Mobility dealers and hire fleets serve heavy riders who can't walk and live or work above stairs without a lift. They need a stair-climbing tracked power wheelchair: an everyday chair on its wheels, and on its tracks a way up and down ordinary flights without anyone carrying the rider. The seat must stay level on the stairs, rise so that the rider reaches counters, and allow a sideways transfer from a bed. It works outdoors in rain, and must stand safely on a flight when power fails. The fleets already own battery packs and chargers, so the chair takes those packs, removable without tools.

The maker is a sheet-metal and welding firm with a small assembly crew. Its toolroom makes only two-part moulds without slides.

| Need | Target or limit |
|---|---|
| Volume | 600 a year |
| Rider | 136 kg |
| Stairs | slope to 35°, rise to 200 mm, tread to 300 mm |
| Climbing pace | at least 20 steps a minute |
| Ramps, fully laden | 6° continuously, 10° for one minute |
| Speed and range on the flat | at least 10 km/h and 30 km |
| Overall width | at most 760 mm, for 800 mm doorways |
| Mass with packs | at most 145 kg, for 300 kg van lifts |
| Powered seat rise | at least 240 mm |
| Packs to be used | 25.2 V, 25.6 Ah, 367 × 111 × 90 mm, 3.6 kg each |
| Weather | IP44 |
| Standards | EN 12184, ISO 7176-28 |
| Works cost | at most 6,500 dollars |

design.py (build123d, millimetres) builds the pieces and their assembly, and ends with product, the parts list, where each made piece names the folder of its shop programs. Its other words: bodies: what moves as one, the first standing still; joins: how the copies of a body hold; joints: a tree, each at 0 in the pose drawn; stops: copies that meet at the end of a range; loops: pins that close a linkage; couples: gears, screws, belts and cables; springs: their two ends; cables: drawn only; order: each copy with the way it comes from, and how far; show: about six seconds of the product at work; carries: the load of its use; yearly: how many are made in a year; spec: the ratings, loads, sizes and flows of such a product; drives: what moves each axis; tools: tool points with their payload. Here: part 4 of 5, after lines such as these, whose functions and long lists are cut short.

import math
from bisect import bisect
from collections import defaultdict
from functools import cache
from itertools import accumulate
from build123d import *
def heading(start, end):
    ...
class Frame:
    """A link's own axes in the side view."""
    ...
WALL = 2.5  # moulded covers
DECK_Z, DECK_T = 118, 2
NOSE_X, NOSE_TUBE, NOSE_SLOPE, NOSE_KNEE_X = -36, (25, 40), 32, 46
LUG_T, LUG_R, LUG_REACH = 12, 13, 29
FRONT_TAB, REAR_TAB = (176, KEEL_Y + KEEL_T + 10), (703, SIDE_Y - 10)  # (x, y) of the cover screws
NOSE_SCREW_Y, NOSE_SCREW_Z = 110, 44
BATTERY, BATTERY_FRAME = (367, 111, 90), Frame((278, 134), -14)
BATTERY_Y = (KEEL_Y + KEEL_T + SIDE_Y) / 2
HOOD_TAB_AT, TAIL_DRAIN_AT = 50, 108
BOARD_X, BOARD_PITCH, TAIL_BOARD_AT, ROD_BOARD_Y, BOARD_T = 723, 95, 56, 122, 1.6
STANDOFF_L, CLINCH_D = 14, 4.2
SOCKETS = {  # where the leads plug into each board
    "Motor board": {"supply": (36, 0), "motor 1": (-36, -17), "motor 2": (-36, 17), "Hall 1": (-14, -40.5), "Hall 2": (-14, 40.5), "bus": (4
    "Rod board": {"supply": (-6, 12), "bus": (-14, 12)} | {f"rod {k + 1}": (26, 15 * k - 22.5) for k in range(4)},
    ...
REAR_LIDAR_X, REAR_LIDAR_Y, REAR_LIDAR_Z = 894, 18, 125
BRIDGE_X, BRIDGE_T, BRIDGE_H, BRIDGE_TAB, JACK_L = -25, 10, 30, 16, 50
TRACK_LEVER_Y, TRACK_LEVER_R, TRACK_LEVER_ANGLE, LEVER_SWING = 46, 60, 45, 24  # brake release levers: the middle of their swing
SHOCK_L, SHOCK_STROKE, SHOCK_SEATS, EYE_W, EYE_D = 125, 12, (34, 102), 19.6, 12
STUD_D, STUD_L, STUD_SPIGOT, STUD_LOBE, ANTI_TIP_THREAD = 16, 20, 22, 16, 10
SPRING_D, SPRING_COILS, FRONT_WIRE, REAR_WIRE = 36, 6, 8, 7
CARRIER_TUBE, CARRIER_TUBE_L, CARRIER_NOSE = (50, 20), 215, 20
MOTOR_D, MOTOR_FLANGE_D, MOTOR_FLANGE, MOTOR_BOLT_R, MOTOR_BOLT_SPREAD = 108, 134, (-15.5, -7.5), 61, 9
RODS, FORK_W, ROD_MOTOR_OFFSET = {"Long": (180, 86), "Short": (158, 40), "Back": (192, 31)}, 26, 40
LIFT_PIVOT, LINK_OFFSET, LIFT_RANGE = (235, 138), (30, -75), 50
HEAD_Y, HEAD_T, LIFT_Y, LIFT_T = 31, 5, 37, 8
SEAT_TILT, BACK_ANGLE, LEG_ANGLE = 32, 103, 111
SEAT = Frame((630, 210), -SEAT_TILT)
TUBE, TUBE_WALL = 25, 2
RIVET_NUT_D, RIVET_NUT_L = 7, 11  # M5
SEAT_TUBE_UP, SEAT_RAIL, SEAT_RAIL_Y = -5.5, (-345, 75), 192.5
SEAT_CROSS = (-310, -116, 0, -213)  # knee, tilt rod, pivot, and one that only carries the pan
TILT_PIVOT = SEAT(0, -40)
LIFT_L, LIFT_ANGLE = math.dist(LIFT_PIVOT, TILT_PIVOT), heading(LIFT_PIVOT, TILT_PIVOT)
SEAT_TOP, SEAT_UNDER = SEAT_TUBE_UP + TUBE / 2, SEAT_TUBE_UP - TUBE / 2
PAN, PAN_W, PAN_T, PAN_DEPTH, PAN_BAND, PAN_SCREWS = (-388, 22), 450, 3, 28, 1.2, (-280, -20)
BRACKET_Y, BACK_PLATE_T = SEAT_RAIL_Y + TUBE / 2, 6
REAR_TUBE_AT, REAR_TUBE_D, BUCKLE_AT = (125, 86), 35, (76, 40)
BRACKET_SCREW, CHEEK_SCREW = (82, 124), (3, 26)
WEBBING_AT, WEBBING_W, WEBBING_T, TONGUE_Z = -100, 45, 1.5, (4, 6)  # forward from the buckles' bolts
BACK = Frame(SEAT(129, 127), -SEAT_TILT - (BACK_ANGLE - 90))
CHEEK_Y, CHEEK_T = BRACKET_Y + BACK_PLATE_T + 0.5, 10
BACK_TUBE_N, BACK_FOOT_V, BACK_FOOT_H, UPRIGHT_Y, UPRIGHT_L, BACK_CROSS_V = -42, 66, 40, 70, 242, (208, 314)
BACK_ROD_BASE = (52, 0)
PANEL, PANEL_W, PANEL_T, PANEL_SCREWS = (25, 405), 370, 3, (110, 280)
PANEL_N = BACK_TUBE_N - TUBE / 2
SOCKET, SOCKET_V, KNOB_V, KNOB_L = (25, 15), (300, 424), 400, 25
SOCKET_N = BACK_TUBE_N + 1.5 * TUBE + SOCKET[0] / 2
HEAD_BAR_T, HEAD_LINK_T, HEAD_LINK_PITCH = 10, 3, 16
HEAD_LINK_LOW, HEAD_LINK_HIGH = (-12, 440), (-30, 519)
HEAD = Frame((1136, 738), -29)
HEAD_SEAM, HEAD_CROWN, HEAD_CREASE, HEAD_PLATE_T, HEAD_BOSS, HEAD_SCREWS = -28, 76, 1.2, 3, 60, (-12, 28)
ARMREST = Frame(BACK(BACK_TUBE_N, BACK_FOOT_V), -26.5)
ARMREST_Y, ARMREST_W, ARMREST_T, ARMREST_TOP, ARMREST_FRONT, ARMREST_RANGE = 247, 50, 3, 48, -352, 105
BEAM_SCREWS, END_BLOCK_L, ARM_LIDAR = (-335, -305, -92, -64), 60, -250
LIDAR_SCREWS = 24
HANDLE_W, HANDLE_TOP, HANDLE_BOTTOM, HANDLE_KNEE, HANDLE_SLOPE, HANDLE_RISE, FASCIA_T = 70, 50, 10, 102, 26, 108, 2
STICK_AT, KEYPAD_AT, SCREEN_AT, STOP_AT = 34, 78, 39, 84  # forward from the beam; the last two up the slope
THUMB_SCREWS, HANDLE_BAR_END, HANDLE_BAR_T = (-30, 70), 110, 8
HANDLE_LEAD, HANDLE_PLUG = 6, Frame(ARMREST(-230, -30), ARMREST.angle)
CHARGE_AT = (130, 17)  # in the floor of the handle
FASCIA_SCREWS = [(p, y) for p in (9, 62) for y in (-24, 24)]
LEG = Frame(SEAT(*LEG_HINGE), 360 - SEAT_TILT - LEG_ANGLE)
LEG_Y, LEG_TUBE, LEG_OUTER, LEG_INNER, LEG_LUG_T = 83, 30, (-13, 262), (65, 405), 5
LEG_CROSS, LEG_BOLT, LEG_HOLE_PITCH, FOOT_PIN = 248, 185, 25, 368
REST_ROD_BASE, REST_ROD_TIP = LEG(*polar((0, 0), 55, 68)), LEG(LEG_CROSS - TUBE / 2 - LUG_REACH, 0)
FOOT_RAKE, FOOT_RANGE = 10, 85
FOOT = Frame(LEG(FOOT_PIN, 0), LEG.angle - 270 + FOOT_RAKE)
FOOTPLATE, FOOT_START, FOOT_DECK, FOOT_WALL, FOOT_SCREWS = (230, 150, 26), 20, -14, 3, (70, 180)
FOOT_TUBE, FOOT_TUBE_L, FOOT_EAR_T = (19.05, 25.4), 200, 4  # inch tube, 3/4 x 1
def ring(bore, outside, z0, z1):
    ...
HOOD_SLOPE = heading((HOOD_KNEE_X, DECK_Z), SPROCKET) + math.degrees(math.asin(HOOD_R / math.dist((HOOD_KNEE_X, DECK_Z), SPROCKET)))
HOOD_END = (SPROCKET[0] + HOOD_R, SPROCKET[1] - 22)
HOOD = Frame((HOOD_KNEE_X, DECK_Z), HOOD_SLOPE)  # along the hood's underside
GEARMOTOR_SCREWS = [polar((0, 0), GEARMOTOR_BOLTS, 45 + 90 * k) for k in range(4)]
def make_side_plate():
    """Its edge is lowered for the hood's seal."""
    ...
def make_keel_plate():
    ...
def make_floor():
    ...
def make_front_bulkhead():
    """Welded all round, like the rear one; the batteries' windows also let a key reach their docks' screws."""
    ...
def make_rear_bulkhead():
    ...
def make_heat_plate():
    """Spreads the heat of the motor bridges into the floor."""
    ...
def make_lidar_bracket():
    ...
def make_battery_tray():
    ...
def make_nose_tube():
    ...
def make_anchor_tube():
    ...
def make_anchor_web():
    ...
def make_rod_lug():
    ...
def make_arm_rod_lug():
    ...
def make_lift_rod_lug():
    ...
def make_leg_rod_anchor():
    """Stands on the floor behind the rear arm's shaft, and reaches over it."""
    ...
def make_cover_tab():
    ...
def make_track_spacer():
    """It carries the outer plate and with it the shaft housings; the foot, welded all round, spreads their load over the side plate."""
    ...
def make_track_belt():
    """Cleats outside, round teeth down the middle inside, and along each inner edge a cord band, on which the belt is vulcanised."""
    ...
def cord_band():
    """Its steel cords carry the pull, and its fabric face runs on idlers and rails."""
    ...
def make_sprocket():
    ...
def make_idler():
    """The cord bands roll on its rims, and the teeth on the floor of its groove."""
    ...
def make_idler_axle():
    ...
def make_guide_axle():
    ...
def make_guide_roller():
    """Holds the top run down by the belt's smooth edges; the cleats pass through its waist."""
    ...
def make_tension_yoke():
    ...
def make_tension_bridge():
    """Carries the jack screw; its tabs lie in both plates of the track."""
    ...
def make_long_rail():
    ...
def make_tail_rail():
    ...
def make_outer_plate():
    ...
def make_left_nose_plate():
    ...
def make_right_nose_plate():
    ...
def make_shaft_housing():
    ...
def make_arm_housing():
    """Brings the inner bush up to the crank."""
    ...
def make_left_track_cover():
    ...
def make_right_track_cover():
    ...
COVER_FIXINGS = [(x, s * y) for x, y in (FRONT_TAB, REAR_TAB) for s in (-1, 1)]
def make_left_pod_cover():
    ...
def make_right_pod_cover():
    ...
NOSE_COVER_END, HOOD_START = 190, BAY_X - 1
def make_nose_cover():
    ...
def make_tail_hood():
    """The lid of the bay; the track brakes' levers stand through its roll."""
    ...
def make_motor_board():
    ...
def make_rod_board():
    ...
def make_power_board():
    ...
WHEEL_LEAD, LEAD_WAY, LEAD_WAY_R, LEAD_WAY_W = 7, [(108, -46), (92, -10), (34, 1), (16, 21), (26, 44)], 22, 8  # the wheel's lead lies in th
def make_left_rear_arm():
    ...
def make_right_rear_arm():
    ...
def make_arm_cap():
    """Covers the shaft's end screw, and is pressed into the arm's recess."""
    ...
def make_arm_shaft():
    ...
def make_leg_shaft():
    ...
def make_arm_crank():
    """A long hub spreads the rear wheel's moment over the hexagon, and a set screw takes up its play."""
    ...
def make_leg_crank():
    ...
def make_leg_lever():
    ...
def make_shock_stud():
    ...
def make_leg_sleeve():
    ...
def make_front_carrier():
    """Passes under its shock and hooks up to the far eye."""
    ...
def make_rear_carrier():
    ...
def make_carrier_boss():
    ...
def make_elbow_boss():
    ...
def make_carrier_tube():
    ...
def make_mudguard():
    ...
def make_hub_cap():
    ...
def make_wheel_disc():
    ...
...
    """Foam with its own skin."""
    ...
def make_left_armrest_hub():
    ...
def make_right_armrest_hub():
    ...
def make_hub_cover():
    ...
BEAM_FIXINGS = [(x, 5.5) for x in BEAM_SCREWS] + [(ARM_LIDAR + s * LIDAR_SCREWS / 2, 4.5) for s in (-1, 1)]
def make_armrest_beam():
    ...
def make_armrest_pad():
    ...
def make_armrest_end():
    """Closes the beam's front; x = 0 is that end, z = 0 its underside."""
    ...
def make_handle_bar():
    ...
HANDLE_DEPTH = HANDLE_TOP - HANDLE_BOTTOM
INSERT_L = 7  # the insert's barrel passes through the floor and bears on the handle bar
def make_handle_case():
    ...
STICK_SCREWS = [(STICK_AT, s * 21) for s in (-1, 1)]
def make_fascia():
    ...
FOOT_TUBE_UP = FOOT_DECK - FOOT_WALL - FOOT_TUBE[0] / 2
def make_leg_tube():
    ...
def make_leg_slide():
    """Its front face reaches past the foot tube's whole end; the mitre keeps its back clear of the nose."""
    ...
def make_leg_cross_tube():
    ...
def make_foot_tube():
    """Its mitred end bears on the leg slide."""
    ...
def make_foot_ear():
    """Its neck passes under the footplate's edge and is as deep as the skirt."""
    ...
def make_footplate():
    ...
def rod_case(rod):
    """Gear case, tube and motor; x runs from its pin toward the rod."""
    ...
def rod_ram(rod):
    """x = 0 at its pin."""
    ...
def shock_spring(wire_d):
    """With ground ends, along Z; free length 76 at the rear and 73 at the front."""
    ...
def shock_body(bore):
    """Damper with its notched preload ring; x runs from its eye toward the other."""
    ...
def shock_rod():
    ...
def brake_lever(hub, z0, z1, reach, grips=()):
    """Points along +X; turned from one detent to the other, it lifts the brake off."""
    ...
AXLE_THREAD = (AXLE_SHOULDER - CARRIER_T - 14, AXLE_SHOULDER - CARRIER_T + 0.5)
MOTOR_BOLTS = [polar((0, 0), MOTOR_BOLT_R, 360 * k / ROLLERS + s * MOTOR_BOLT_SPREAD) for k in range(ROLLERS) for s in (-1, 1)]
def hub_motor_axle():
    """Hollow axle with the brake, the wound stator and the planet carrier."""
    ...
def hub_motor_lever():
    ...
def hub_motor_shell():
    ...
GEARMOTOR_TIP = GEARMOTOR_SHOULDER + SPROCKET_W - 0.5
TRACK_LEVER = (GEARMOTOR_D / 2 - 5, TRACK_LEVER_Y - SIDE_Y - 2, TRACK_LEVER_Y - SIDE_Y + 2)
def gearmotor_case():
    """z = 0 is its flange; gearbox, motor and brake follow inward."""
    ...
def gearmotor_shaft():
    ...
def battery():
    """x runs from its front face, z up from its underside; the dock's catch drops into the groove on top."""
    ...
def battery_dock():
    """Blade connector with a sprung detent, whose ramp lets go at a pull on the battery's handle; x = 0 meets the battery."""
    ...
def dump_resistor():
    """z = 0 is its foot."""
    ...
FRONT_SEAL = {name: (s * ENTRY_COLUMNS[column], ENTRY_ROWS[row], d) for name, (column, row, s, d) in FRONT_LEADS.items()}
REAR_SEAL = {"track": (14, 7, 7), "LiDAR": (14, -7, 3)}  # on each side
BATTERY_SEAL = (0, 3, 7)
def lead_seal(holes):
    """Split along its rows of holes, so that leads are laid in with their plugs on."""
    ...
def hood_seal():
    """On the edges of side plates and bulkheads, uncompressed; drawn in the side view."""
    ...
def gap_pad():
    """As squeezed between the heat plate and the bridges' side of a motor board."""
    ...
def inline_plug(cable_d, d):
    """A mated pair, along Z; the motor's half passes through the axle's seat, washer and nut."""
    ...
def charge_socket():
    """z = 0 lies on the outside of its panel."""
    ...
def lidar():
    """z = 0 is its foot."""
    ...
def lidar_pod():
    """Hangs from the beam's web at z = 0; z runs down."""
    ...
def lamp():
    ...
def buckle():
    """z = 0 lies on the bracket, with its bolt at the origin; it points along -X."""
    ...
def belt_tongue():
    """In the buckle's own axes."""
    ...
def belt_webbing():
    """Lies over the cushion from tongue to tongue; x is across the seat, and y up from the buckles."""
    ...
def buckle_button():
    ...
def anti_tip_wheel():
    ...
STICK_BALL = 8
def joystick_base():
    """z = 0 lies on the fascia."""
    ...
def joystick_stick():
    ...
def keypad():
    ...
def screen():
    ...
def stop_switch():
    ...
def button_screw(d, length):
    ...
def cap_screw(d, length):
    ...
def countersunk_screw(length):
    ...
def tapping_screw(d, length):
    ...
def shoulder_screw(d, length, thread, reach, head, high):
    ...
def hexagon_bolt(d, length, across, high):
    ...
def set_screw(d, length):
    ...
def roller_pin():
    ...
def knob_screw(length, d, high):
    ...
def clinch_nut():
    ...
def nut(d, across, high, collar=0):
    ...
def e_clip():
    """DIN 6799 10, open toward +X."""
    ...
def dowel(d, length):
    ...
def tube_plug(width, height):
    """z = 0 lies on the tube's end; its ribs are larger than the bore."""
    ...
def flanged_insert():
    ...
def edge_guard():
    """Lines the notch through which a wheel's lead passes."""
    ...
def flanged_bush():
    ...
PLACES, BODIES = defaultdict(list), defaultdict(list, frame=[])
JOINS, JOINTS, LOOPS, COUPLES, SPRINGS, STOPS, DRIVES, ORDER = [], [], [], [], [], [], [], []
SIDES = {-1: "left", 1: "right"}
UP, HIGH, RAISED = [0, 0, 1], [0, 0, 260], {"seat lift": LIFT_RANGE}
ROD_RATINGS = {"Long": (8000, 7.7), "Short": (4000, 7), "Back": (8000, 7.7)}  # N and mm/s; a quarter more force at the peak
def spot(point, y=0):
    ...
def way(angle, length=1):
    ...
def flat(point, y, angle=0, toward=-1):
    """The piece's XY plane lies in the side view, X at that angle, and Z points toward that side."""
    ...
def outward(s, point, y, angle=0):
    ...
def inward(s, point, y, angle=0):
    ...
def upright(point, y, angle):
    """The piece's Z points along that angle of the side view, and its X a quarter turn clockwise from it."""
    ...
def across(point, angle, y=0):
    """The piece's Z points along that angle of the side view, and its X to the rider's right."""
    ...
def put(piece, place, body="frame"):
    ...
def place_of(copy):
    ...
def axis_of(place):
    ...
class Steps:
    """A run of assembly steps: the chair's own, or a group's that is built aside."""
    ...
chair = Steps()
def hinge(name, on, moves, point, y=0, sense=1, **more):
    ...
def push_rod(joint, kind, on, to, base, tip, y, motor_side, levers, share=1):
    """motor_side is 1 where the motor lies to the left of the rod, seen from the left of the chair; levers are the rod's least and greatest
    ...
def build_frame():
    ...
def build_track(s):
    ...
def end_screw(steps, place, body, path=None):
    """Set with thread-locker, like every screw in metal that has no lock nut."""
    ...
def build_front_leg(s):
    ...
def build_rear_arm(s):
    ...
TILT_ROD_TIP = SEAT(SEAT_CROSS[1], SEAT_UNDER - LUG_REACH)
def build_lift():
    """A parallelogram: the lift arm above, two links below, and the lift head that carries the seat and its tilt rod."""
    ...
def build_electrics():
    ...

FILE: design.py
def build_covers():
    chair.add(put("Nose cover", Pos(NOSE_COVER_END, 0, DECK_Z) * Rot(0, 0, 180)), way(135), 100)
    chair.drive("Screw M5x10", [upright((NOSE_X - DECK_T, NOSE_SCREW_Z), s * NOSE_SCREW_Y, 180) for s in SIDES])
    seal = chair.add(put("Hood seal", flat((0, 0), 0)), way(70), 100)
    JOINS.extend([seal, edge, "glue"] for edge in ("Side plate-1", "Side plate-2", "Front bulkhead-1"))
    chair.add(put("Tail hood", Pos(HOOD_START, 0, DECK_Z)), path=[way(TRACK_LEVER_ANGLE + LEVER_SWING / 2, 18), [30, 0, 200]])
    chair.drive("Screw M5x8", [upright(HOOD(HOOD_TAB_AT, DECK_T), s * REAR_TAB[1], HOOD_SLOPE + 90) for s in SIDES])
    chair.drive("Screw M5x8", [upright((HOOD_END[0] + DECK_T, REAR_LIDAR_Z), s * REAR_TAB[1], 0) for s in SIDES])
    for side in SIDES.values():
        chair.add(put(f"{side.title()} pod cover", Pos(0, 0, DECK_Z + DECK_T)), UP, 200)
    chair.drive("Screw M5x10", [Pos(*p, DECK_Z + DECK_T + WALL) for p in COVER_FIXINGS])
    for k, s in enumerate(SIDES, 1):  # the packs are charged in the chair; they slide out with the seat raised and tilted back
        chair.join(put("Battery", upright(BATTERY_FRAME.origin, s * BATTERY_Y, BATTERY_FRAME.angle + 90)), f"Battery dock-{k}", "snap", way(BATTERY_FRAME.angle + 180), 420)


def build_leg_rest():
    group, down = Steps("leg rest"), LEG.angle
    cross = group.add(put("Leg cross tube", flat(LEG(LEG_CROSS, 0), 0, down), "leg rest"))
    group.weld(put("Rod lug", flat(LEG(LEG_CROSS - TUBE / 2, 0), 0, down + 180), "leg rest"), cross, way(down + 180))
    for tube in [group.weld(put("Leg tube", upright(LEG.origin, s * LEG_Y, down), "leg rest"), cross, [0, s, 0]) for s in SIDES]:
        group.fit_tube(tube, -1)
    for s, side in SIDES.items():
        y, foot, normal = s * LEG_Y, f"{side} footplate", FOOT.angle + 90
        slide = group.add(put("Leg slide", upright(LEG.origin, y, down), "leg rest"), way(down), 210)
        group.drive("Cap screw M6x40", [outward(s, LEG(LEG_BOLT, 0), LEG_Y + LEG_TUBE / 2)], "leg rest", 45)
        group.drive("Lock nut M6", [inward(s, LEG(LEG_BOLT, 0), LEG_Y - LEG_TUBE / 2)], "leg rest", 14)
        unit = Steps(foot)
        tube = unit.add(put("Foot tube", upright(FOOT(0, FOOT_TUBE_UP), y, FOOT.angle + 180), foot))
        for k in (-1, 1):
            unit.weld(put("Foot ear", flat(FOOT.origin, y + k * (FOOT_TUBE[1] + FOOT_EAR_T) / 2, FOOT.angle), foot), tube, [0, k, 0])
        unit.fit_tube(tube, 1)
        unit.add(put("Footplate", upright(FOOT(0, FOOT_DECK - FOOTPLATE[2]), y, normal) * Rot(0, 0, 180), foot), way(normal))
        unit.drive("Screw M5x10", [upright(FOOT(-x, FOOT_DECK), y, normal) for x in FOOT_SCREWS], foot)
        group.add(unit.done(), way(FOOT.angle + 180))
        group.pin("Foot pin", FOOT.origin, y + s * PIN_GRIPS["Foot pin"] / 2, s, foot, down + 90)
        hinge(foot, "leg rest", foot, FOOT.origin, y, range=[0, FOOT_RANGE], holds_by="hand")
        STOPS.append({"joint": foot, "at": 0, "between": [tube, slide]})
    return group.done()


def build_handle(body, y):
    group, up = Steps("handle"), ARMREST.angle + 90
    root = ARMREST(ARMREST_FRONT - 0.2, HANDLE_TOP)
    top, under = upright(root, y, up) * Rot(0, 0, 180), upright(root, y, up + 180)
    face = top * Pos(0, 0, FASCIA_T)
    slope = top * Pos(HANDLE_KNEE, 0, 0) * Rot(0, -HANDLE_SLOPE, 0) * Pos(0, 0, FASCIA_T)
    fascia = group.add(put("Fascia", top, body))
    group.add([put("Joystick base", face * Pos(STICK_AT, 0, 0), body), put("Joystick", face * Pos(STICK_AT, 0, 0), "joystick")], way(up))
    group.drive("Screw M3x10", [face * Pos(*p, 3) for p in STICK_SCREWS], body)
    group.drive("Lock nut M3", [top * Pos(*p, 0) * Rot(180, 0, 0) for p in STICK_SCREWS], body)
    JOINTS.append({"name": "joystick", "type": "ball", "on": body, "moves": "joystick", "at": list((face * Pos(STICK_AT, 0, STICK_BALL)).position), "axis": axis_of(face),
                   "range": [-18, 18], "holds_by": "hand"})  # it springs back to the middle
    group.join(put("Keypad", face * Pos(KEYPAD_AT + 4, 0, 0), body), fascia, "glue", way(up))
    group.join(put("Screen", slope * Pos(SCREEN_AT, 0, 0), body), fascia, "glue", axis_of(slope))
    group.drive("Stop switch", [slope * Pos(STOP_AT, 0, 0)], body)
    group.drive("Switch nut", [slope * Pos(STOP_AT, 0, -FASCIA_T) * Rot(180, 0, 0)], body)
    case = Steps("handle case")
    shell = case.add(put("Handle case", under, body))
    case.join(put("Flanged insert", under * Pos(THUMB_SCREWS[1], 0, HANDLE_DEPTH), body), shell, "press", way(up), 45)  # pressed in hot, so that the plastic flows into its knurl
    case.drive("Charge socket", [under * Pos(*CHARGE_AT, HANDLE_DEPTH)], body)
    case.drive("Switch nut", [under * Pos(*CHARGE_AT, HANDLE_DEPTH - WALL) * Rot(180, 0, 0)], body)
    group.add(case.done(), way(up + 180))
    group.drive("Tapping screw 2.9x9.5", [face * Pos(*p, 0) for p in FASCIA_SCREWS], body)
    group.add(put("Handle bar", under * Pos(0, 0, HANDLE_DEPTH + HANDLE_BAR_T / 2), body), way(up + 180))
    group.drive("Thumb screw", [under * Pos(THUMB_SCREWS[1], 0, HANDLE_DEPTH + HANDLE_BAR_T)], body)
    return group.done(), under * Pos(THUMB_SCREWS[0] - 0.2, 0, HANDLE_DEPTH + HANDLE_BAR_T)


def build_armrest(s, steps, stop):
    side, y, up, out = SIDES[s], s * ARMREST_Y, ARMREST.angle + 90, [0, s, 0]
    body, web = f"{side} armrest", ARMREST_TOP - ARMREST_T
    group = Steps(body)
    beam = group.add(put("Armrest beam", flat(ARMREST(0, ARMREST_TOP - 60), y - ARMREST_W / 2, up, 1), body))
    hub = group.add(put(f"{side.title()} armrest hub", flat(ARMREST.origin, y, ARMREST.angle), body), way(ARMREST.angle), 100)
    group.add(put("Armrest end", upright(ARMREST(ARMREST_FRONT, HANDLE_BOTTOM), y, up), body), way(up + 180))
    group.add(put("LiDAR pod" if s < 0 else "LiDAR", upright(ARMREST(ARM_LIDAR, web), y, up + 180) * Rot(0, 0, 180), body), way(up + 180))
    for piece, size in (("Screw M5x12", 5.5), ("Screw M4x8", 4.5)):
        group.drive(piece, [upright(ARMREST(x, ARMREST_TOP), y, up) for x, d in BEAM_FIXINGS if d == size], body)
    group.join(put("Armrest pad", upright(ARMREST(0, ARMREST_TOP), y, up), body), beam, "glue", way(up))
    if s > 0:
        handle, screw = build_handle(body, y)
        group.add(handle, way(up + 180), 120)
        group.drive("Thumb screw", [screw], body)
        group.add(put("Handle plug", upright(HANDLE_PLUG.origin, y, HANDLE_PLUG.angle), body), way(up + 180))
    steps.add(group.done(), out, 70)
    end_screw(steps, outward(s, ARMREST.origin, CHEEK_Y + CHEEK_T + STUB_END), "back")
    face = ARMREST_Y + ARMREST_W / 2
    cover = steps.join(put("Hub cover", flat(ARMREST.origin, s * (face + DECK_T / 2), ARMREST.angle), body), hub, "glue", out)  # foam tape, so that it lifts off the end screw
    steps.join(put("Tail lamp", outward(s, ARMREST(13, 14), face + DECK_T, ARMREST.angle - 60), body), cover, "glue", out)
    hinge(body, "back", body, ARMREST.origin, y, range=[0, ARMREST_RANGE], holds_by="hand")
    STOPS.extend({"joint": body, "at": at, "between": [hub, stop]} for at in (0, ARMREST_RANGE))


def build_headrest():
    group, rear = Steps("headrest"), HEAD.angle
    head = upright(HEAD.origin, 0, rear) * Rot(0, 0, 90)
    stem = group.add(put("Headrest stem", flat(HEAD.origin, 0, rear), "back"))
    pad_plate = group.weld(put("Headrest plate", upright(HEAD(HEAD_SEAM + HEAD_PLATE_T / 2, 0), 0, rear + 180), "back"), stem, way(rear + 180))
    group.add(put("Headrest shell", head, "back"), way(rear), 120)
    group.drive("Screw M5x12", [head * Pos(0, y, HEAD_BOSS + WALL) for y in HEAD_SCREWS], "back")
    group.join(put("Headrest pad", head, "back"), pad_plate, "glue", way(rear + 180), 80)
    angle, half = BACK.angle + heading(HEAD_LINK_LOW, HEAD_LINK_HIGH), HEAD_BAR_T / 2 + HEAD_LINK_T

    def clamp(eyes):
        group.drive("Cap screw M5x25", [flat(BACK(*p), -half) for p in link_eyes(eyes)], "back")
        group.drive("Lock nut M5", [flat(BACK(*p), half, 0, 1) for p in link_eyes(eyes)], "back")
    for s in SIDES:
        group.add([put("Headrest link", flat(BACK(*p), s * (half - HEAD_LINK_T / 2), angle), "back") for p in link_eyes(HEAD_LINK_LOW)], [0, s, 0])
    clamp(HEAD_LINK_HIGH)
    group.add(put("Headrest post", flat(BACK.origin, 0, BACK.angle), "back"), way(BACK.angle - 90))
    clamp(HEAD_LINK_LOW)
    return group.done()


BACK_ROD_TIP = BACK(BACK_TUBE_N + 1.5 * TUBE + LUG_REACH, BACK_CROSS_V[0])


def build_back_frame():
    group, rear, up = Steps("back frame"), BACK.angle, BACK.angle + 90
    foot = group.add(put("Back foot tube", flat(BACK(BACK_TUBE_N, BACK_FOOT_V), 0, rear), "back"))
    posts = [group.weld(put("Back upright", upright(BACK(BACK_TUBE_N, 0), s * UPRIGHT_Y, up), "back"), foot, way(up)) for s in SIDES]
    crosses = [group.weld(put("Back cross tube", flat(BACK(BACK_TUBE_N + TUBE, v), 0, rear), "back"), posts, way(rear)) for v in BACK_CROSS_V]
    group.weld(put("Rod lug", flat(BACK(BACK_TUBE_N + 1.5 * TUBE, BACK_CROSS_V[0]), 0, rear), "back"), crosses[0], way(rear))
    tube = group.weld(put("Headrest socket", upright(BACK(SOCKET_N, 0), 0, up), "back"), crosses[1], way(rear))
    group.weld(put("Weld nut M6", upright(BACK(SOCKET_N + SOCKET[0] / 2, KNOB_V), 0, rear), "back"), tube, way(rear))
    stops = {}
    for s in SIDES:
        unit = Steps(f"{SIDES[s]} cheek")  # stub and stud are welded from inside, before the tube covers them
        cheek = unit.add(put("Back cheek", flat(BACK.origin, s * (CHEEK_Y + CHEEK_T / 2), rear), "back"))
        unit.weld(put("Armrest stub", outward(s, ARMREST.origin, CHEEK_Y + CHEEK_T), "back"), cheek, [0, s, 0])
        stops[s] = unit.weld(put("Stop stud", outward(s, ARMREST_STOP, CHEEK_Y + CHEEK_T), "back"), cheek, [0, s, 0])
        group.add(unit.done(), [0, s, 0])
        JOINS.append([cheek, foot, "weld"])
    for post, cross in zip(posts, crosses):
        group.fit_tube(post, 1)
        group.fit_tube(cross, -1, 1)
    return group.done(), stops


def build_seat():
    legs, (back, stops), headrest = build_leg_rest(), build_back_frame(), build_headrest()
    group, up, rear = Steps("seat"), SEAT.angle + 90, SEAT.angle
    first = group.add(put("Seat rail", upright(SEAT(0, SEAT_TUBE_UP), -SEAT_RAIL_Y, rear), "seat"))
    crosses = [group.weld(put("Seat cross tube", flat(SEAT(u, SEAT_TUBE_UP), 0, rear), "seat"), first, [0, 1, 0]) for u in SEAT_CROSS]
    rails = {-1: first, 1: group.weld(put("Seat rail", upright(SEAT(0, SEAT_TUBE_UP), SEAT_RAIL_Y, rear), "seat"), crosses, [0, 1, 0])}
    group.weld(put("Rod lug", flat(SEAT(SEAT_CROSS[1], SEAT_UNDER), 0, up + 180), "seat"), crosses[1], way(up + 180))
    group.weld(put("Rest rod lug", flat(SEAT.origin, 0, rear), "seat"), crosses[0], way(up + 180))
    brackets = []
    for s in SIDES:
        group.weld(put("Tilt lug", flat(SEAT.origin, s * (TILT_LUG_Y + LIFT_T / 2), rear), "seat"), crosses[1:3], way(up + 180))
        for k in (-1, 1):
            group.weld(put("Knee lug", flat(SEAT.origin, s * LEG_Y + k * (PIN_GRIPS["Knee pin"] - LEG_LUG_T) / 2, rear), "seat"), crosses[0], way(up + 135))
        brackets.append(group.weld(put("Back bracket", flat(SEAT.origin, s * (BRACKET_Y + BACK_PLATE_T / 2), rear), "seat"), rails[s], [0, s, 0]))
    bar_group = Steps("rear tube")
    tube = bar_group.add(put("Rear tube", flat(SEAT(*REAR_TUBE_AT), BRACKET_Y), "seat"))
    bar_group.weld(put("Back rod lug", flat(SEAT.origin, 0, rear), "seat"), tube, [0, 1, 0], 230)
    group.add(bar_group.done(), way(rear))
    JOINS.extend([tube, bracket, "weld"] for bracket in brackets)
    for rail in rails.values():
        group.fit_tube(rail, -1, 1)

    group.add(legs, way(LEG.angle), 80)
    for s in SIDES:
        group.pin("Knee pin", LEG.origin, s * (LEG_Y + PIN_GRIPS["Knee pin"] / 2), s, "seat", LEG.angle)
    hinge("leg rest", "seat", "leg rest", LEG.origin, range=[98 - LEG_ANGLE, 175 - LEG_ANGLE], after=RAISED)
    group.add(push_rod("leg rest", "Long", "seat", "leg rest", REST_ROD_BASE, REST_ROD_TIP, 0, -1, (34, 55), 0.5), path=[way(LEG.angle + 90, 30), way(LEG.angle + 50, 130)])
    for point, end in ((REST_ROD_BASE, "case"), (REST_ROD_TIP, "ram")):
        group.pin("Fork pin", point, -FORK_W / 2, -1, f"leg rest rod {end}", LEG.angle + 90)

    behind, rise = BACK.angle, BACK.angle + 90
    group.add(back, way(rise), 80)
    for s in SIDES:
        group.pin("Back pin", BACK.origin, s * (CHEEK_Y + CHEEK_T), s, "seat", behind)
    hinge("backrest", "seat", "back", BACK.origin, range=[90 - BACK_ANGLE, 121 - BACK_ANGLE])
    group.add(push_rod("backrest", "Back", "seat", "back", BACK(*BACK_ROD_BASE), BACK_ROD_TIP, 0, 1, (48, 52)), way(behind + 10), 120)
    for point, end in ((BACK(*BACK_ROD_BASE), "case"), (BACK_ROD_TIP, "ram")):
        group.pin("Fork pin", point, -FORK_W / 2, -1, f"backrest rod {end}", behind)
    front = upright(BACK(PANEL_N - PANEL_T, 0), 0, behind + 180)
    panel = group.add(put("Back panel", front * Pos(0, 0, -PANEL_T / 2), "back"), way(behind + 180))
    group.drive("Screw M5x10", [front * Pos(*p, 0) for p in PANEL_FIXINGS], "back")
    group.drive("Shell strut", [upright(BACK(PANEL_N, v), y, behind) for v, y in STRUTS], "back")
    group.drive("Screw M5x12", [front * Pos(*p, 0) for p in STRUTS], "back")
    group.add(put("Back shell", upright(BACK.origin, 0, behind) * Rot(0, 0, 180), "back"), way(behind), 180)
    group.drive("Screw M5x12", [upright(BACK(SHELL_SEAT + PAN_T, v), y, behind) for v, y in STRUTS], "back", 60)
    group.add(headrest, way(rise), 130)
    group.drive("Headrest knob", [upright(BACK(SOCKET_N + 10.2 + KNOB_L, KNOB_V), 0, behind)], "back", 40)

    pan = group.add(put("Seat pan", upright(SEAT(0, SEAT_TOP + PAN_T - PAN_DEPTH), 0, up), "seat"), path=[way(up, 40), way(rear + 180, 450)])
    top = upright(SEAT(0, SEAT_TOP + PAN_T), 0, up)
    group.drive("Screw M5x10", [top * Pos(*p, 0) for p in PAN_FIXINGS], "seat")
    for name, place, base, body in (("Seat", top, pan, "seat"), ("Back", front, panel, "back")):
        pad = group.join(put(f"{name} foam", place, body), base, "glue", axis_of(place), 40)  # held by hook-and-loop tape
        group.join(put(f"{name} cover", place, body), pad, "glue", axis_of(place), 75 if body == "seat" else 50)  # a sewn cover with a zip
    buckles = {s: outward(s, SEAT(*BUCKLE_AT), BRACKET_Y + BACK_PLATE_T, rear) for s in SIDES}
    belt = [put(piece, place, "seat") for piece in ("Belt buckle", "Buckle button", "Belt tongue") for place in buckles.values()]
    group.add([*belt, put("Belt webbing", across(SEAT(BUCKLE_AT[0] + WEBBING_AT, BUCKLE_AT[1]), rear), "seat")], path=[way(rear + 180, 90), way(up, 130)])
    for s, place in buckles.items():
        group.drive("Screw M8x20", [place * Pos(0, 0, 3)], "seat")
        group.drive("Lock nut M8", [inward(s, SEAT(*BUCKLE_AT), BRACKET_Y)], "seat", 14)
        group.drive("Screw M8x10", [outward(s, SEAT(*BRACKET_SCREW), BRACKET_Y + BACK_PLATE_T)], "seat")  # these two close the fixings for side supports
        group.drive("Screw M5x8", [outward(s, BACK(*CHEEK_SCREW), CHEEK_Y + CHEEK_T)], "back")
        build_armrest(s, group, stops[s])
    chair.add(group.done(), way(up), 400)
    chair.pin("Tilt pin", TILT_PIVOT, -TILT_LUG_Y - LIFT_T, -1, "seat", 170, [way(rear + 180, 200), [0, -300, 0]])
    chair.pin("Fork pin", TILT_ROD_TIP, -FORK_W / 2, -1, "seat tilt rod ram", rear + 180, [way(rear + 180, 90), [0, -350, 0]])
    # The controller reads each rod's potentiometer, and swings the leg rest out as the seat comes level or down, so that the footplates stay clear of the nose, and above the belts while the tracks run
    hinge("seat tilt", "lift head", "seat", TILT_PIVOT, range=[-8 - SEAT_TILT, 40 - SEAT_TILT], after=RAISED | {"leg rest": 30})


build_frame()
for s in SIDES:
    build_track(s)
for s in SIDES:
    build_front_leg(s)
    build_rear_arm(s)
build_lift()
build_electrics()
build_covers()
build_seat()

# ---------------------------------------------------------------- what each piece is made of, or bought as
STEEL, STRONG_STEEL, TURNING_STEEL, SHAFT_STEEL = "mild steel S235", "structural steel S355", "free-cutting steel 11SMnPb30", "alloy steel 42CrMo4"  # the last is bought quenched and tempered
ALLOY, SHEET_ALLOY, CAST_ALLOY = "aluminium 6061-T6", "aluminium 5052-H32", "aluminium A380"
ACETAL, RUBBER, COVER_PLASTIC = "acetal (POM)", "rubber NR", "ASA"
FRAME_PAINT, BLACK_PAINT, COVER_PAINT, SILVER, ZINC = "#222327 paint", "#18181a paint", "#2e3138 paint", "#cfd1d6 paint", "zinc steel"
BLACK, GRAPHITE = "#1a1b1e plastic", "#2b2e35 plastic"
HUB_MOTOR = "geared brushless hub motor 24 V 300 W, planetary 8:1, with Hall sensors and a spring-applied brake with monitored release lever"
GEARMOTOR = "brushless planetary gear motor 24 V 250 W, 100:1, with Hall sensors and a spring-applied brake with monitored release lever"
ACTUATORS = {kind: f"linear actuator 24 V {watts} W at 10% duty, {ROD_RATINGS[kind][0]} N at {ROD_RATINGS[kind][1]} mm/s, stroke {RODS[kind][1]}, ball screw with load brake, potentiometer and limit switches"
             for kind, watts in (("Long", 140), ("Short", 70), ("Back", 140))}
SHOCK, FRONT_SHOCK = "coil-over shock absorber 125 x 12, 215 N/mm, preload set to 1700 N", "coil-over shock absorber 125 x 12, 410 N/mm, preload set to 1900 N"
JOYSTICK, BELT, YELLOW = "Hall-effect joystick 5 V, spring-centred", "lap belt, 45 mm webbing with a buckle at each end", "#d9a514 paint"


def made(material, finish, *names):
    return {name: {"folder": name.lower().replace(" ", "_"), "material": material, "finish": finish} for name in names}


def thread(d, pitch, z0, z1, male=False, at=(0, 0)):
    return {"male": male, "d": d, "pitch": pitch, "from": [*at, z0], "to": [*at, z1]}


def bought(name, material, finish, grams, threads=()):
    return {"bought": name, "material": material, "finish": finish, "grams": grams} | ({"threads": threads} if threads else {})


LIDAR_THREADS = [thread(4, 0.7, 0, 9, at=(s * LIDAR_SCREWS / 2, 0)) for s in SIDES]

PIECES = {
    **made(STEEL, FRAME_PAINT, "Floor", "Nose tube", "Anchor tube", "Anchor web", "Battery tray", "Cover tab", "Track spacer", "Outer plate",
           "Front bulkhead", "Rear bulkhead", "Carrier tube", "Head tie", "Headrest post", "Headrest link", "Headrest stem", "Headrest plate", "Foot tube"),
    **made(STRONG_STEEL, FRAME_PAINT, "Side plate", "Keel plate", "Rod lug", "Arm rod lug", "Lift rod lug", "Leg rod anchor", "Front carrier", "Rear carrier", "Carrier boss",
           "Elbow boss", "Lift boss", "Lift arm", "Lift crank", "Lift link", "Lift head", "Tilt lug", "Rest rod lug", "Knee lug", "Back bracket", "Back rod lug",
           "Back cheek", "Armrest stub", "Leg lever", "Seat rail", "Seat cross tube", "Rear tube", "Back foot tube", "Back upright", "Back cross tube", "Headrest socket",
           "Handle bar", "Leg tube", "Leg slide", "Leg cross tube", "Foot ear", "Shock stud", "Stop stud"),
    **made(STRONG_STEEL, ZINC, "Leg crank", "Tension yoke", "Tension bridge"),
    **made(STRONG_STEEL, "blackened steel", "Roller bracket"),
    **made(STEEL, ZINC, "Leg sleeve", "Head sleeve"),
    **made(TURNING_STEEL, ZINC, "Idler axle", "Guide axle", "Shaft housing", "Arm housing"),
    **made(SHAFT_STEEL, ZINC, "Arm crank", "Arm shaft", "Leg shaft", "Fork pin", "Link pin", "Tie pin", "Lift pin", "Tilt pin", "Back pin", "Knee pin", "Foot pin"),
    **made("stainless steel 304", "stainless steel", "Left nose plate", "Right nose plate"),
    **made(ALLOY, "aluminium", "Sprocket", "Heat plate"),
    **made(ALLOY, BLACK_PAINT, "Shell strut", "Armrest end"),
    **made(ALLOY, SILVER, "Left armrest hub", "Right armrest hub"),
    **made("aluminium 7075-T6", FRAME_PAINT, "Left rear arm", "Right rear arm"),
    **made(SHEET_ALLOY, SILVER, "Armrest beam"),
    **made(SHEET_ALLOY, COVER_PAINT, "Nose cover", "Tail hood", "Hub cover"),
    **made(SHEET_ALLOY, BLACK_PAINT, "Back panel", "LiDAR bracket"),
    **made(SHEET_ALLOY, "#55585e paint", "Fascia"),
    **made(CAST_ALLOY, BLACK_PAINT, "Rim", "Footplate"),
    **made(ACETAL, BLACK, "Idler", "Guide roller", "Long rail", "Tail rail", "Arm cap"),
    **made("PA6-GF30", BLACK, "Roller core"),
    **made(RUBBER, "black rubber", "Track belt"),
    **made(RUBBER, "#3a3a3c rubber", "Tyre", "Roller tread"),
    **made(COVER_PLASTIC, "#343742 plastic", "Left track cover", "Right track cover"),
    **made(COVER_PLASTIC, BLACK, "Left pod cover", "Right pod cover", "Seat pan", "Handle case"),
    **made(COVER_PLASTIC, GRAPHITE, "Hub cap", "Wheel disc", "Back shell", "Headrest shell"),
    **made("PP", BLACK, "Mudguard"),
    **made("foam", "#1a1a1c foam", "Seat foam", "Back foam", "Headrest pad", "Armrest pad"),
    **made("fabric", "#1c1c1f fabric", "Seat cover", "Back cover"),
    **made("FR4", "green plastic", "Motor board", "Rod board", "Power board"),
    "Screw M3x6": {"bought": "ISO7380 M3x6"},
    "Screw M3x10": {"bought": "ISO7380 M3x10"},
    "Screw M4x6": {"bought": "ISO7380 M4x6"},
    "Screw M4x8": {"bought": "ISO7380 M4x8"},
    "Screw M5x8": {"bought": "ISO7380 M5x8"},
    "Screw M5x10": {"bought": "ISO7380 M5x10"},
    "Screw M5x12": {"bought": "ISO7380 M5x12"},
    "Screw M6x12": {"bought": "ISO7380 M6x12"},
    "Screw M8x10": {"bought": "ISO7380 M8x10"},
    "Screw M8x16": {"bought": "ISO7380 M8x16"},
    "Screw M8x20": {"bought": "ISO7380 M8x20"},
    "Jack screw": {"bought": "ISO4017 M8x50"},
    "Set screw M8x8": {"bought": "ISO4026 M8x8"},
    "Cap screw M5x25": {"bought": "ISO4762 M5x25"},
    "Cap screw M6x25": {"bought": "ISO4762 M6x25"},
    "Cap screw M6x40": {"bought": "ISO4762 M6x40"},
    "Countersunk screw M5x10": {"bought": "ISO10642 M5x10"},
    "Tapping screw 3.5x19": {"bought": "TAPPING 3.5x19"},
    "Tapping screw 3.5x32": {"bought": "TAPPING 3.5x32"},
    "Tapping screw 2.9x9.5": {"bought": "TAPPING 2.9x9.5"},
    "Lock nut M5": {"bought": "ISO7040 M5"},
    "Lock nut M6": {"bought": "ISO7040 M6"},
    "Lock nut M3": {"bought": "ISO10511 M3"},
    "Lock nut M8": {"bought": "ISO7040 M8"},
    "Axle nut": {"bought": "ISO4032 M12"},
    "Washer M12": {"bought": "ISO7089 M12"},
    "Retaining clip": {"bought": "DIN6799 10"},
    "Clinch standoff": {"bought": "STANDOFF M3x14"},
    "Clinch nut": {"bought": "CLINCH M4"},
    "Black screw M5x8": {"bought": "ISO7380 M5x8", "finish": "blackened steel"},
    "Dowel 12x40": {"bought": "ISO2338 12x40"},
    "Black dowel 12x40": {"bought": "ISO2338 12x40", "finish": "blackened steel"},
    "Bearing inner": {"bought": "BEARING 6002"},
    "Bearing outer": {"bought": "BEARING 6002"},
    "End washer": bought("washer ISO 7094 M8", "steel", "blackened steel", 13),
    "Head dowel": bought("hardened dowel pin DIN 6325 12 x 70", "bearing steel 100Cr6", "steel", 62),
    "Stud washer": bought("washer ISO 7094 M6", "steel", ZINC, 5),
    "Edge guard": bought("rubber edge trim for 4 mm plate", RUBBER, "black rubber", 1),
    "Weld nut M6": bought("weld nut DIN 929 M6", STEEL, FRAME_PAINT, 3, [thread(6, 1, 0, 5)]),
    "Rivet nut M5": bought("rivet nut M5, flush head", "steel", ZINC, 2, [thread(5, 0.8, 0, -RIVET_NUT_L)]),
    "Tube plug 25x25": bought("ribbed tube end plug 25 x 25", "TPE", BLACK, 3),
    "Tube plug 30x30": bought("ribbed tube end plug 30 x 30", "TPE", BLACK, 3),
    "Tube plug 50x20": bought("ribbed tube end plug 50 x 20", "TPE", BLACK, 3),
    "Tube plug 19x25": bought("ribbed tube end plug 19 x 25", "TPE", BLACK, 3),
    "Front seal": bought("split cable entry seal for an 86 x 36 window, 15 leads, IP65", "rubber EPDM", "black rubber", 25),
    "Rear seal": bought("split cable entry seal for an 86 x 36 window, 4 leads, IP65", "rubber EPDM", "black rubber", 28),
    "Battery seal": bought("split cable entry seal for an 86 x 36 window, 1 lead, IP65", "rubber EPDM", "black rubber", 29),
    "Hood seal": bought("self-adhesive closed-cell EPDM sponge tape 4 x 3", "foam", "#1a1a1c foam", 2),
    "Gap pad": bought("thermal gap pad 72 x 20 x 4.5, 6 W/mK", "silicone", "#8d9aa8 rubber", 18),
    "Cord band": bought("endless steel-cord band 11 x 2, 4.5 kN, faced with low-friction nylon fabric", "rubber NR", "#26282b rubber", 82),
    "Switch nut": bought("panel nut M12 x 0.75", "brass", "chrome", 1.4, [thread(12, 0.75, 0, 3)]),
    "Shoulder screw": bought("low-head shoulder screw 12 x 20, M10 x 10, class 12.9", "steel", ZINC, 34, [thread(ANTI_TIP_THREAD, 1.5, -20, -30, True)]),
    "Roller pin": bought("hardened and ground headed pin 10 m6 x 45", "bearing steel 100Cr6", "blackened steel", 30),
    "Thumb screw": bought("star knob screw M6 x 16", "steel", BLACK, 10, [thread(6, 1, 0, -16, True)]),
    "Headrest knob": bought("star knob screw M6 x 25", "steel", BLACK, 22, [thread(6, 1, 0, -KNOB_L, True)]),
    "Flanged bush": bought("PTFE-lined flanged bush 25 x 28 x 16.5", "bronze", "bronze", 20),
    "Bush 20x25": bought("PTFE-lined wrapped bush 20 x 23 x 25", "bronze", "bronze", 19),
    "Bush 12x20": bought("PTFE-lined wrapped bush 12 x 14 x 20", "bronze", "bronze", 6),
    "Bush 12x8": bought("PTFE-lined wrapped bush 12 x 14 x 8", "bronze", "bronze", 3),
    "Hub motor axle": bought(HUB_MOTOR, "steel", ZINC, 1900, [thread(12, 1.75, *AXLE_THREAD, True)]),
    "Hub motor shell": bought(HUB_MOTOR, "aluminium", BLACK_PAINT, 1000, [thread(6, 1, *MOTOR_FLANGE[::-1], at=p) for p in MOTOR_BOLTS]),
    "Hub motor lever": bought(HUB_MOTOR, "steel", YELLOW, 35),
    "Gearmotor case": bought(GEARMOTOR, "steel", BLACK_PAINT, 3100, [thread(6, 1, 0, -14, at=p) for p in GEARMOTOR_SCREWS]),
    "Gearmotor shaft": bought(GEARMOTOR, "steel", "steel", 300, [thread(8, 1.25, GEARMOTOR_TIP, GEARMOTOR_TIP - 16)]),
    "Gearmotor lever": bought(GEARMOTOR, "steel", YELLOW, 40),
    "Long rod case": bought(ACTUATORS["Long"], "aluminium", BLACK_PAINT, 950),
    "Long rod ram": bought(ACTUATORS["Long"], "steel", "#44464a paint", 300),
    "Short rod case": bought(ACTUATORS["Short"], "aluminium", BLACK_PAINT, 750),
    "Short rod ram": bought(ACTUATORS["Short"], "steel", "#44464a paint", 250),
    "Back rod case": bought(ACTUATORS["Back"], "aluminium", BLACK_PAINT, 990),
    "Back rod ram": bought(ACTUATORS["Back"], "steel", "#44464a paint", 320),
    "Flanged insert": bought("knurled flanged insert M6", "brass", "brass", 2, [thread(6, 1, 0, -INSERT_L - 1)]),
    "Shock body": bought(SHOCK, "steel", "chrome", 150),
    "Shock rod": bought(SHOCK, "steel", "chrome", 90),
    "Front shock body": bought(FRONT_SHOCK, "steel", "chrome", 160),
    "Front shock rod": bought(FRONT_SHOCK, "steel", "chrome", 90),
    "Red spring": bought(FRONT_SHOCK, "spring steel", "#c0181e paint", 190),
    "Bright spring": bought(SHOCK, "spring steel", "chrome", 135),
    "Anti-tip wheel": bought("solid wheel 50 x 20, plain bore 12, hub 19.6 long", "PA6", BLACK, 40),
    "Battery": bought("lithium battery pack 25.2 V 25.6 Ah, sealed to IP54, with protection board and thermistor", "ABS", BLACK, 3600),
    "Battery dock": bought("battery dock connector 60 A with 80 N detent", "PA6", BLACK, 110),
    "Dump resistor": bought("aluminium-housed braking resistor 4.7 ohm 100 W", "aluminium", "#b89a4a paint", 115),
    "Charge socket": bought("three-pole charging socket 12 mm, 30 V 5 A, with inhibit contact", "brass", "chrome", 9, [thread(12, 0.75, 0, -8, True)]),
    "Handle plug": bought("sealed round in-line connector 13 mm, 10 contacts of 5 A, mated", "PA6", BLACK, 16),
    "Motor plug": bought("sealed round in-line motor connector 10 mm, 3 power and 8 signal contacts, mated", "PA6", BLACK, 6),
    "LiDAR": bought("LiDAR range sensor 5 V 0.4 W", "ABS", BLACK, 12, LIDAR_THREADS),
    "LiDAR pod": bought("LiDAR scanning sensor 5 V 2 W in its pod", "ABS", GRAPHITE, 140, LIDAR_THREADS),
    "Tail lamp": bought("LED marker lamp 24 V 0.5 W, red", "PC", "#e0262c plastic", 6),
    "Belt buckle": bought(BELT, "steel", BLACK, 220),
    "Buckle button": bought(BELT, "ABS", "#c0181e plastic", 6),
    "Belt tongue": bought(BELT, "steel", "chrome", 25),
    "Belt webbing": bought(BELT, "fabric", "#141416 fabric", 35),
    "Joystick base": bought(JOYSTICK, "PA6", BLACK, 50),
    "Joystick": bought(JOYSTICK, "PA6", BLACK, 15),
    "Keypad": bought("membrane keypad, five keys", "PET", GRAPHITE, 5),
    "Screen": bought("display module 2.8 inch with CAN controller, 24 V 2 W", "glass", "#08090b plastic", 45),
    "Stop switch": bought("emergency stop switch 12 mm, 24 V 2 A, normally closed", "PA6", "#e0262c plastic", 12, [thread(12, 0.75, 0, -8, True)]),
}


def copies(piece, shape):
    return [place * shape for place in PLACES[piece]]


if __name__ == "__main__":
    assembly = Compound(children=[
        *copies("Floor", make_floor()),  # Floor
        *copies("Nose tube", make_nose_tube()),  # Nose tube
        *copies("Anchor tube", make_anchor_tube()),  # Anchor tube
        *copies("Anchor web", make_anchor_web()),  # Anchor web
        *copies("Battery tray", make_battery_tray()),  # Battery tray
        *copies("Cover tab", make_cover_tab()),  # Cover tab
        *copies("Track spacer", make_track_spacer()),  # Track spacer
        *copies("Side plate", make_side_plate()),  # Side plate
        *copies("Outer plate", make_outer_plate()),  # Outer plate
        *copies("Front bulkhead", make_front_bulkhead()),  # Front bulkhead
        *copies("Rear bulkhead", make_rear_bulkhead()),  # Rear bulkhead
        *copies("Carrier tube", make_carrier_tube()),  # Carrier tube
        *copies("Head tie", make_head_tie()),  # Head tie
        *copies("Headrest post", make_headrest_post()),  # Headrest post
        *copies("Headrest link", make_headrest_link()),  # Headrest link
        *copies("Headrest stem", make_headrest_stem()),  # Headrest stem
        *copies("Headrest plate", make_headrest_plate()),  # Headrest plate
        *copies("Foot tube", make_foot_tube()),  # Foot tube
        *copies("Foot ear", make_foot_ear()),  # Foot ear
        *copies("Keel plate", make_keel_plate()),  # Keel plate
        *copies("Rod lug", make_rod_lug()),  # Rod lug
        *copies("Arm rod lug", make_arm_rod_lug()),  # Arm rod lug
        *copies("Lift rod lug", make_lift_rod_lug()),  # Lift rod lug
        *copies("Leg rod anchor", make_leg_rod_anchor()),  # Leg rod anchor
        *copies("Front carrier", make_front_carrier()),  # Front carrier
        *copies("Rear carrier", make_rear_carrier()),  # Rear carrier
        *copies("Carrier boss", make_carrier_boss()),  # Carrier boss
        *copies("Elbow boss", make_elbow_boss()),  # Elbow boss
        *copies("Lift boss", make_lift_boss()),  # Lift boss
        *copies("Lift arm", make_lift_arm()),  # Lift arm
        *copies("Lift crank", make_lift_crank()),  # Lift crank
        *copies("Lift link", make_lift_link()),  # Lift link
        *copies("Lift head", make_lift_head()),  # Lift head
        *copies("Tilt lug", make_tilt_lug()),  # Tilt lug
        *copies("Rest rod lug", make_rest_rod_lug()),  # Rest rod lug
        *copies("Knee lug", make_knee_lug()),  # Knee lug
        *copies("Back bracket", make_back_bracket()),  # Back bracket
        *copies("Back rod lug", make_back_rod_lug()),  # Back rod lug
        *copies("Back cheek", make_back_cheek()),  # Back cheek
        *copies("Armrest stub", make_armrest_stub()),  # Armrest stub
        *copies("Leg lever", make_leg_lever()),  # Leg lever
        *copies("Seat rail", make_seat_rail()),  # Seat rail
        *copies("Seat cross tube", make_seat_cross_tube()),  # Seat cross tube
        *copies("Rear tube", make_rear_tube()),  # Rear tube
        *copies("Back foot tube", make_back_foot_tube()),  # Back foot tube
        *copies("Back upright", make_back_upright()),  # Back upright
        *copies("Back cross tube", make_back_cross_tube()),  # Back cross tube
        *copies("Headrest socket", make_headrest_socket()),  # Headrest socket
        *copies("Handle bar", make_handle_bar()),  # Handle bar
        *copies("Leg tube", make_leg_tube()),  # Leg tube
        *copies("Leg slide", make_leg_slide()),  # Leg slide
        *copies("Leg cross tube", make_leg_cross_tube()),  # Leg cross tube
        *copies("Shock stud", make_shock_stud()),  # Shock stud
        *copies("Stop stud", make_stop_stud()),  # Stop stud
        *copies("Arm crank", make_arm_crank()),  # Arm crank
        *copies("Leg crank", make_leg_crank()),  # Leg crank
        *copies("Tension yoke", make_tension_yoke()),  # Tension yoke
        *copies("Tension bridge", make_tension_bridge()),  # Tension bridge
        *copies("Roller bracket", make_roller_bracket()),  # Roller bracket
        *copies("Leg sleeve", make_leg_sleeve()),  # Leg sleeve
        *copies("Head sleeve", make_head_sleeve()),  # Head sleeve
        *copies("Idler axle", make_idler_axle()),  # Idler axle
        *copies("Guide axle", make_guide_axle()),  # Guide axle
        *copies("Shaft housing", make_shaft_housing()),  # Shaft housing
        *copies("Arm housing", make_arm_housing()),  # Arm housing
        *copies("Arm shaft", make_arm_shaft()),  # Arm shaft
        *copies("Leg shaft", make_leg_shaft()),  # Leg shaft
        *copies("Fork pin", make_fork_pin()),  # Fork pin
        *copies("Link pin", make_link_pin()),  # Link pin
        *copies("Tie pin", make_tie_pin()),  # Tie pin
        *copies("Lift pin", make_lift_pin()),  # Lift pin
        *copies("Tilt pin", make_tilt_pin()),  # Tilt pin
        *copies("Back pin", make_back_pin()),  # Back pin
        *copies("Knee pin", make_knee_pin()),  # Knee pin
        *copies("Foot pin", make_foot_pin()),  # Foot pin
        *copies("Left nose plate", make_left_nose_plate()),  # Left nose plate
        *copies("Right nose plate", make_right_nose_plate()),  # Right nose plate
        *copies("Sprocket", make_sprocket()),  # Sprocket
        *copies("Heat plate", make_heat_plate()),  # Heat plate
        *copies("Shell strut", make_shell_strut()),  # Shell strut
        *copies("Armrest end", make_armrest_end()),  # Armrest end
        *copies("Left armrest hub", make_left_armrest_hub()),  # Left armrest hub
        *copies("Right armrest hub", make_right_armrest_hub()),  # Right armrest hub
        *copies("Left rear arm", make_left_rear_arm()),  # Left rear arm
        *copies("Right rear arm", make_right_rear_arm()),  # Right rear arm
        *copies("Armrest beam", make_armrest_beam()),  # Armrest beam
        *copies("Nose cover", make_nose_cover()),  # Nose cover
        *copies("Tail hood", make_tail_hood()),  # Tail hood
        *copies("Hub cover", make_hub_cover()),  # Hub cover
        *copies("Back panel", make_back_panel()),  # Back panel
        *copies("LiDAR bracket", make_lidar_bracket()),  # LiDAR bracket
        *copies("Fascia", make_fascia()),  # Fascia
        *copies("Rim", make_rim()),  # Rim
        *copies("Footplate", make_footplate()),  # Footplate
        *copies("Idler", make_idler()),  # Idler
        *copies("Guide roller", make_guide_roller()),  # Guide roller
        *copies("Long rail", make_long_rail()),  # Long rail
        *copies("Tail rail", make_tail_rail()),  # Tail rail
        *copies("Arm cap", make_arm_cap()),  # Arm cap
        *copies("Roller core", make_roller_core()),  # Roller core
        *copies("Track belt", make_track_belt()),  # Track belt
        *copies("Tyre", make_tyre()),  # Tyre
        *copies("Roller tread", make_roller_tread()),  # Roller tread
        *copies("Left track cover", make_left_track_cover()),  # Left track cover
        *copies("Right track cover", make_right_track_cover()),  # Right track cover
        *copies("Left pod cover", make_left_pod_cover()),  # Left pod cover
        *copies("Right pod cover", make_right_pod_cover()),  # Right pod cover
        *copies("Seat pan", make_seat_pan()),  # Seat pan
        *copies("Handle case", make_handle_case()),  # Handle case
        *copies("Hub cap", make_hub_cap()),  # Hub cap
        *copies("Wheel disc", make_wheel_disc()),  # Wheel disc
        *copies("Back shell", make_back_shell()),  # Back shell
        *copies("Headrest shell", make_headrest_shell()),  # Headrest shell
        *copies("Mudguard", make_mudguard()),  # Mudguard
        *copies("Seat foam", make_seat_foam()),  # Seat foam
        *copies("Back foam", make_back_foam()),  # Back foam
        *copies("Headrest pad", make_headrest_pad()),  # Headrest pad
        *copies("Armrest pad", make_armrest_pad()),  # Armrest pad
        *copies("Seat cover", make_seat_cover()),  # Seat cover
        *copies("Back cover", make_back_cover()),  # Back cover
        *copies("Motor board", make_motor_board()),  # Motor board
        *copies("Rod board", make_rod_board()),  # Rod board
        *copies("Power board", make_power_board()),  # Power board
        *copies("Screw M3x6", button_screw(3, 6)),  # Screw M3x6
        *copies("Screw M3x10", button_screw(3, 10)),  # Screw M3x10
        *copies("Screw M4x6", button_screw(4, 6)),  # Screw M4x6
        *copies("Screw M4x8", button_screw(4, 8)),  # Screw M4x8
        *copies("Screw M5x8", button_screw(5, 8)),  # Screw M5x8
        *copies("Screw M5x10", button_screw(5, 10)),  # Screw M5x10
        *copies("Screw M5x12", button_screw(5, 12)),  # Screw M5x12
        *copies("Screw M6x12", button_screw(6, 12)),  # Screw M6x12
        *copies("Screw M8x10", button_screw(8, 10)),  # Screw M8x10
        *copies("Screw M8x16", button_screw(8, 16)),  # Screw M8x16
        *copies("Screw M8x20", button_screw(8, 20)),  # Screw M8x20
        *copies("Jack screw", hexagon_bolt(8, JACK_L, 13, 5.3)),  # Jack screw
        *copies("Set screw M8x8", set_screw(8, 8)),  # Set screw M8x8
        *copies("Cap screw M5x25", cap_screw(5, 25)),  # Cap screw M5x25
        *copies("Cap screw M6x25", cap_screw(6, 25)),  # Cap screw M6x25
        *copies("Cap screw M6x40", cap_screw(6, 40)),  # Cap screw M6x40
        *copies("Countersunk screw M5x10", countersunk_screw(10)),  # Countersunk screw M5x10
        *copies("Tapping screw 3.5x19", tapping_screw(3.5, 19)),  # Tapping screw 3.5x19
        *copies("Tapping screw 3.5x32", tapping_screw(3.5, 32)),  # Tapping screw 3.5x32
        *copies("Tapping screw 2.9x9.5", tapping_screw(2.9, 9.5)),  # Tapping screw 2.9x9.5
        *copies("Lock nut M5", nut(5, 8, 4.7, 1.5)),  # Lock nut M5
        *copies("Lock nut M6", nut(6, 10, 5.2, 1.8)),  # Lock nut M6
        *copies("Lock nut M3", nut(3, 5.5, 2.4, 1.6)),  # Lock nut M3
        *copies("Lock nut M8", nut(8, 13, 6.8, 2.4)),  # Lock nut M8
        *copies("Axle nut", nut(12, 18, 10.8)),  # Axle nut
        *copies("Washer M12", ring(13, 24, 0, 2.5)),  # Washer M12
        *copies("Retaining clip", e_clip()),  # Retaining clip
        *copies("Clinch standoff", ring(3, CLINCH_D, 0, STANDOFF_L)),  # Clinch standoff
        *copies("Clinch nut", clinch_nut()),  # Clinch nut
        *copies("Black screw M5x8", button_screw(5, 8)),  # Black screw M5x8
        *copies("Dowel 12x40", dowel(12, 40)),  # Dowel 12x40
        *copies("Black dowel 12x40", dowel(12, 40)),  # Black dowel 12x40
        *copies("Bearing inner", ring(15, 20.4, 0, 9)),  # Bearing inner
        *copies("Bearing outer", ring(21, 32, 0, 9)),  # Bearing outer
        *copies("End washer", ring(9, 28, 0, 3)),  # End washer
        *copies("Head dowel", dowel(12, 70)),  # Head dowel
        *copies("Stud washer", ring(6.6, 22, 0, 2)),  # Stud washer
        *copies("Edge guard", edge_guard()),  # Edge guard
        *copies("Weld nut M6", nut(6, 11, 5)),  # Weld nut M6
        *copies("Rivet nut M5", ring(5, RIVET_NUT_D, -RIVET_NUT_L, 0)),  # Rivet nut M5
        *copies("Tube plug 25x25", tube_plug(TUBE, TUBE)),  # Tube plug 25x25
        *copies("Tube plug 30x30", tube_plug(LEG_TUBE, LEG_TUBE)),  # Tube plug 30x30
        *copies("Tube plug 50x20", tube_plug(*CARRIER_TUBE)),  # Tube plug 50x20
        *copies("Tube plug 19x25", tube_plug(*FOOT_TUBE)),  # Tube plug 19x25
        *copies("Front seal", lead_seal(FRONT_SEAL.values())),  # Front seal
        *copies("Rear seal", lead_seal([(s * y, up, d) for y, up, d in REAR_SEAL.values() for s in SIDES])),  # Rear seal
        *copies("Battery seal", lead_seal([BATTERY_SEAL])),  # Battery seal
        *copies("Hood seal", hood_seal()),  # Hood seal
        *copies("Gap pad", gap_pad()),  # Gap pad
        *copies("Cord band", cord_band()),  # Cord band
        *copies("Switch nut", nut(12, 14, 3)),  # Switch nut
        *copies("Shoulder screw", shoulder_screw(EYE_D, 20, ANTI_TIP_THREAD, 10, 17, 6)),  # Shoulder screw
        *copies("Roller pin", roller_pin()),  # Roller pin
        *copies("Thumb screw", knob_screw(16, 22, 13)),  # Thumb screw
        *copies("Headrest knob", knob_screw(KNOB_L, 42, 14)),  # Headrest knob
        *copies("Flanged bush", flanged_bush()),  # Flanged bush
        *copies("Bush 20x25", ring(20, 23, 0, 25)),  # Bush 20x25
        *copies("Bush 12x20", ring(12.04, 14, 0, 20)),  # Bush 12x20
        *copies("Bush 12x8", ring(12, 14, 0, 8)),  # Bush 12x8
        *copies("Hub motor axle", hub_motor_axle()),  # Hub motor axle
        *copies("Hub motor shell", hub_motor_shell()),  # Hub motor shell
        *copies("Hub motor lever", hub_motor_lever()),  # Hub motor lever
        *copies("Gearmotor case", gearmotor_case()),  # Gearmotor case
        *copies("Gearmotor shaft", gearmotor_shaft()),  # Gearmotor shaft
        *copies("Gearmotor lever", brake_lever(*TRACK_LEVER, TRACK_LEVER_R)),  # Gearmotor lever
        *copies("Long rod case", rod_case(RODS["Long"])),  # Long rod case
        *copies("Long rod ram", rod_ram(RODS["Long"])),  # Long rod ram
        *copies("Short rod case", rod_case(RODS["Short"])),  # Short rod case
        *copies("Short rod ram", rod_ram(RODS["Short"])),  # Short rod ram
        *copies("Back rod case", rod_case(RODS["Back"])),  # Back rod case
        *copies("Back rod ram", rod_ram(RODS["Back"])),  # Back rod ram
        *copies("Flanged insert", flanged_insert()),  # Flanged insert
        *copies("Shock body", shock_body(EYE_D)),  # Shock body
        *copies("Shock rod", shock_rod()),  # Shock rod
        *copies("Front shock body", shock_body(STUD_D)),  # Front shock body
        *copies("Front shock rod", shock_rod()),  # Front shock rod
        *copies("Red spring", shock_spring(FRONT_WIRE)),  # Red spring
        *copies("Bright spring", shock_spring(REAR_WIRE)),  # Bright spring
        *copies("Anti-tip wheel", anti_tip_wheel()),  # Anti-tip wheel
        *copies("Battery", battery()),  # Battery
        *copies("Battery dock", battery_dock()),  # Battery dock
        *copies("Dump resistor", dump_resistor()),  # Dump resistor
        *copies("Charge socket", charge_socket()),  # Charge socket
        *copies("Handle plug", inline_plug(HANDLE_LEAD, 13)),  # Handle plug
        *copies("Motor plug", inline_plug(WHEEL_LEAD, 10)),  # Motor plug
        *copies("LiDAR", lidar()),  # LiDAR
        *copies("LiDAR pod", lidar_pod()),  # LiDAR pod
        *copies("Tail lamp", lamp()),  # Tail lamp
        *copies("Belt buckle", buckle()),  # Belt buckle
        *copies("Buckle button", buckle_button()),  # Buckle button
        *copies("Belt tongue", belt_tongue()),  # Belt tongue
        *copies("Belt webbing", belt_webbing()),  # Belt webbing
        *copies("Joystick base", joystick_base()),  # Joystick base
        *copies("Joystick", joystick_stick()),  # Joystick
        *copies("Keypad", keypad()),  # Keypad
        *copies("Screen", screen()),  # Screen
        *copies("Stop switch", stop_switch()),  # Stop switch
    ])


# ---------------------------------------------------------------- wiring
# Ties hold each lead to the link that carries its corners, and it hangs in a loop from one link to the next; the ties are not drawn
CABLES, BEND, LOOP = [], 3.1, None  # bends, in diameters; a corner on no link only shapes a loop
LIFT_FRAME, WRAP_Y, WRAP_R, WRAP_PITCH = Frame(LIFT_PIVOT, LIFT_ANGLE), LIFT_Y + LIFT_T / 2, 21, 6.5
PLUG_HEIGHTS = {7: 26, 6: 18, 5: 18, 4: 10, 3: 10, 2.5: 10}  # mated, by the lead's diameter


def on(body, *points, frame=None, side=1):
    """Corners (x, y, z) that a body carries; with a frame, x and z are measured in it."""
    return [(body, Vector(*spot(frame(x, z) if frame else (x, z), side * y))) for x, y, z in points]


def plug(board, name, d, more=0):
    """The lead comes straight down into its plug."""
    place = place_of(board) * Pos(*SOCKETS[board.rpartition("-")[0]][name], BOARD_T)
    return [("frame", (place * Pos(0, 0, z)).position) for z in (PLUG_HEIGHTS[d] + BEND * d + more, 0)]
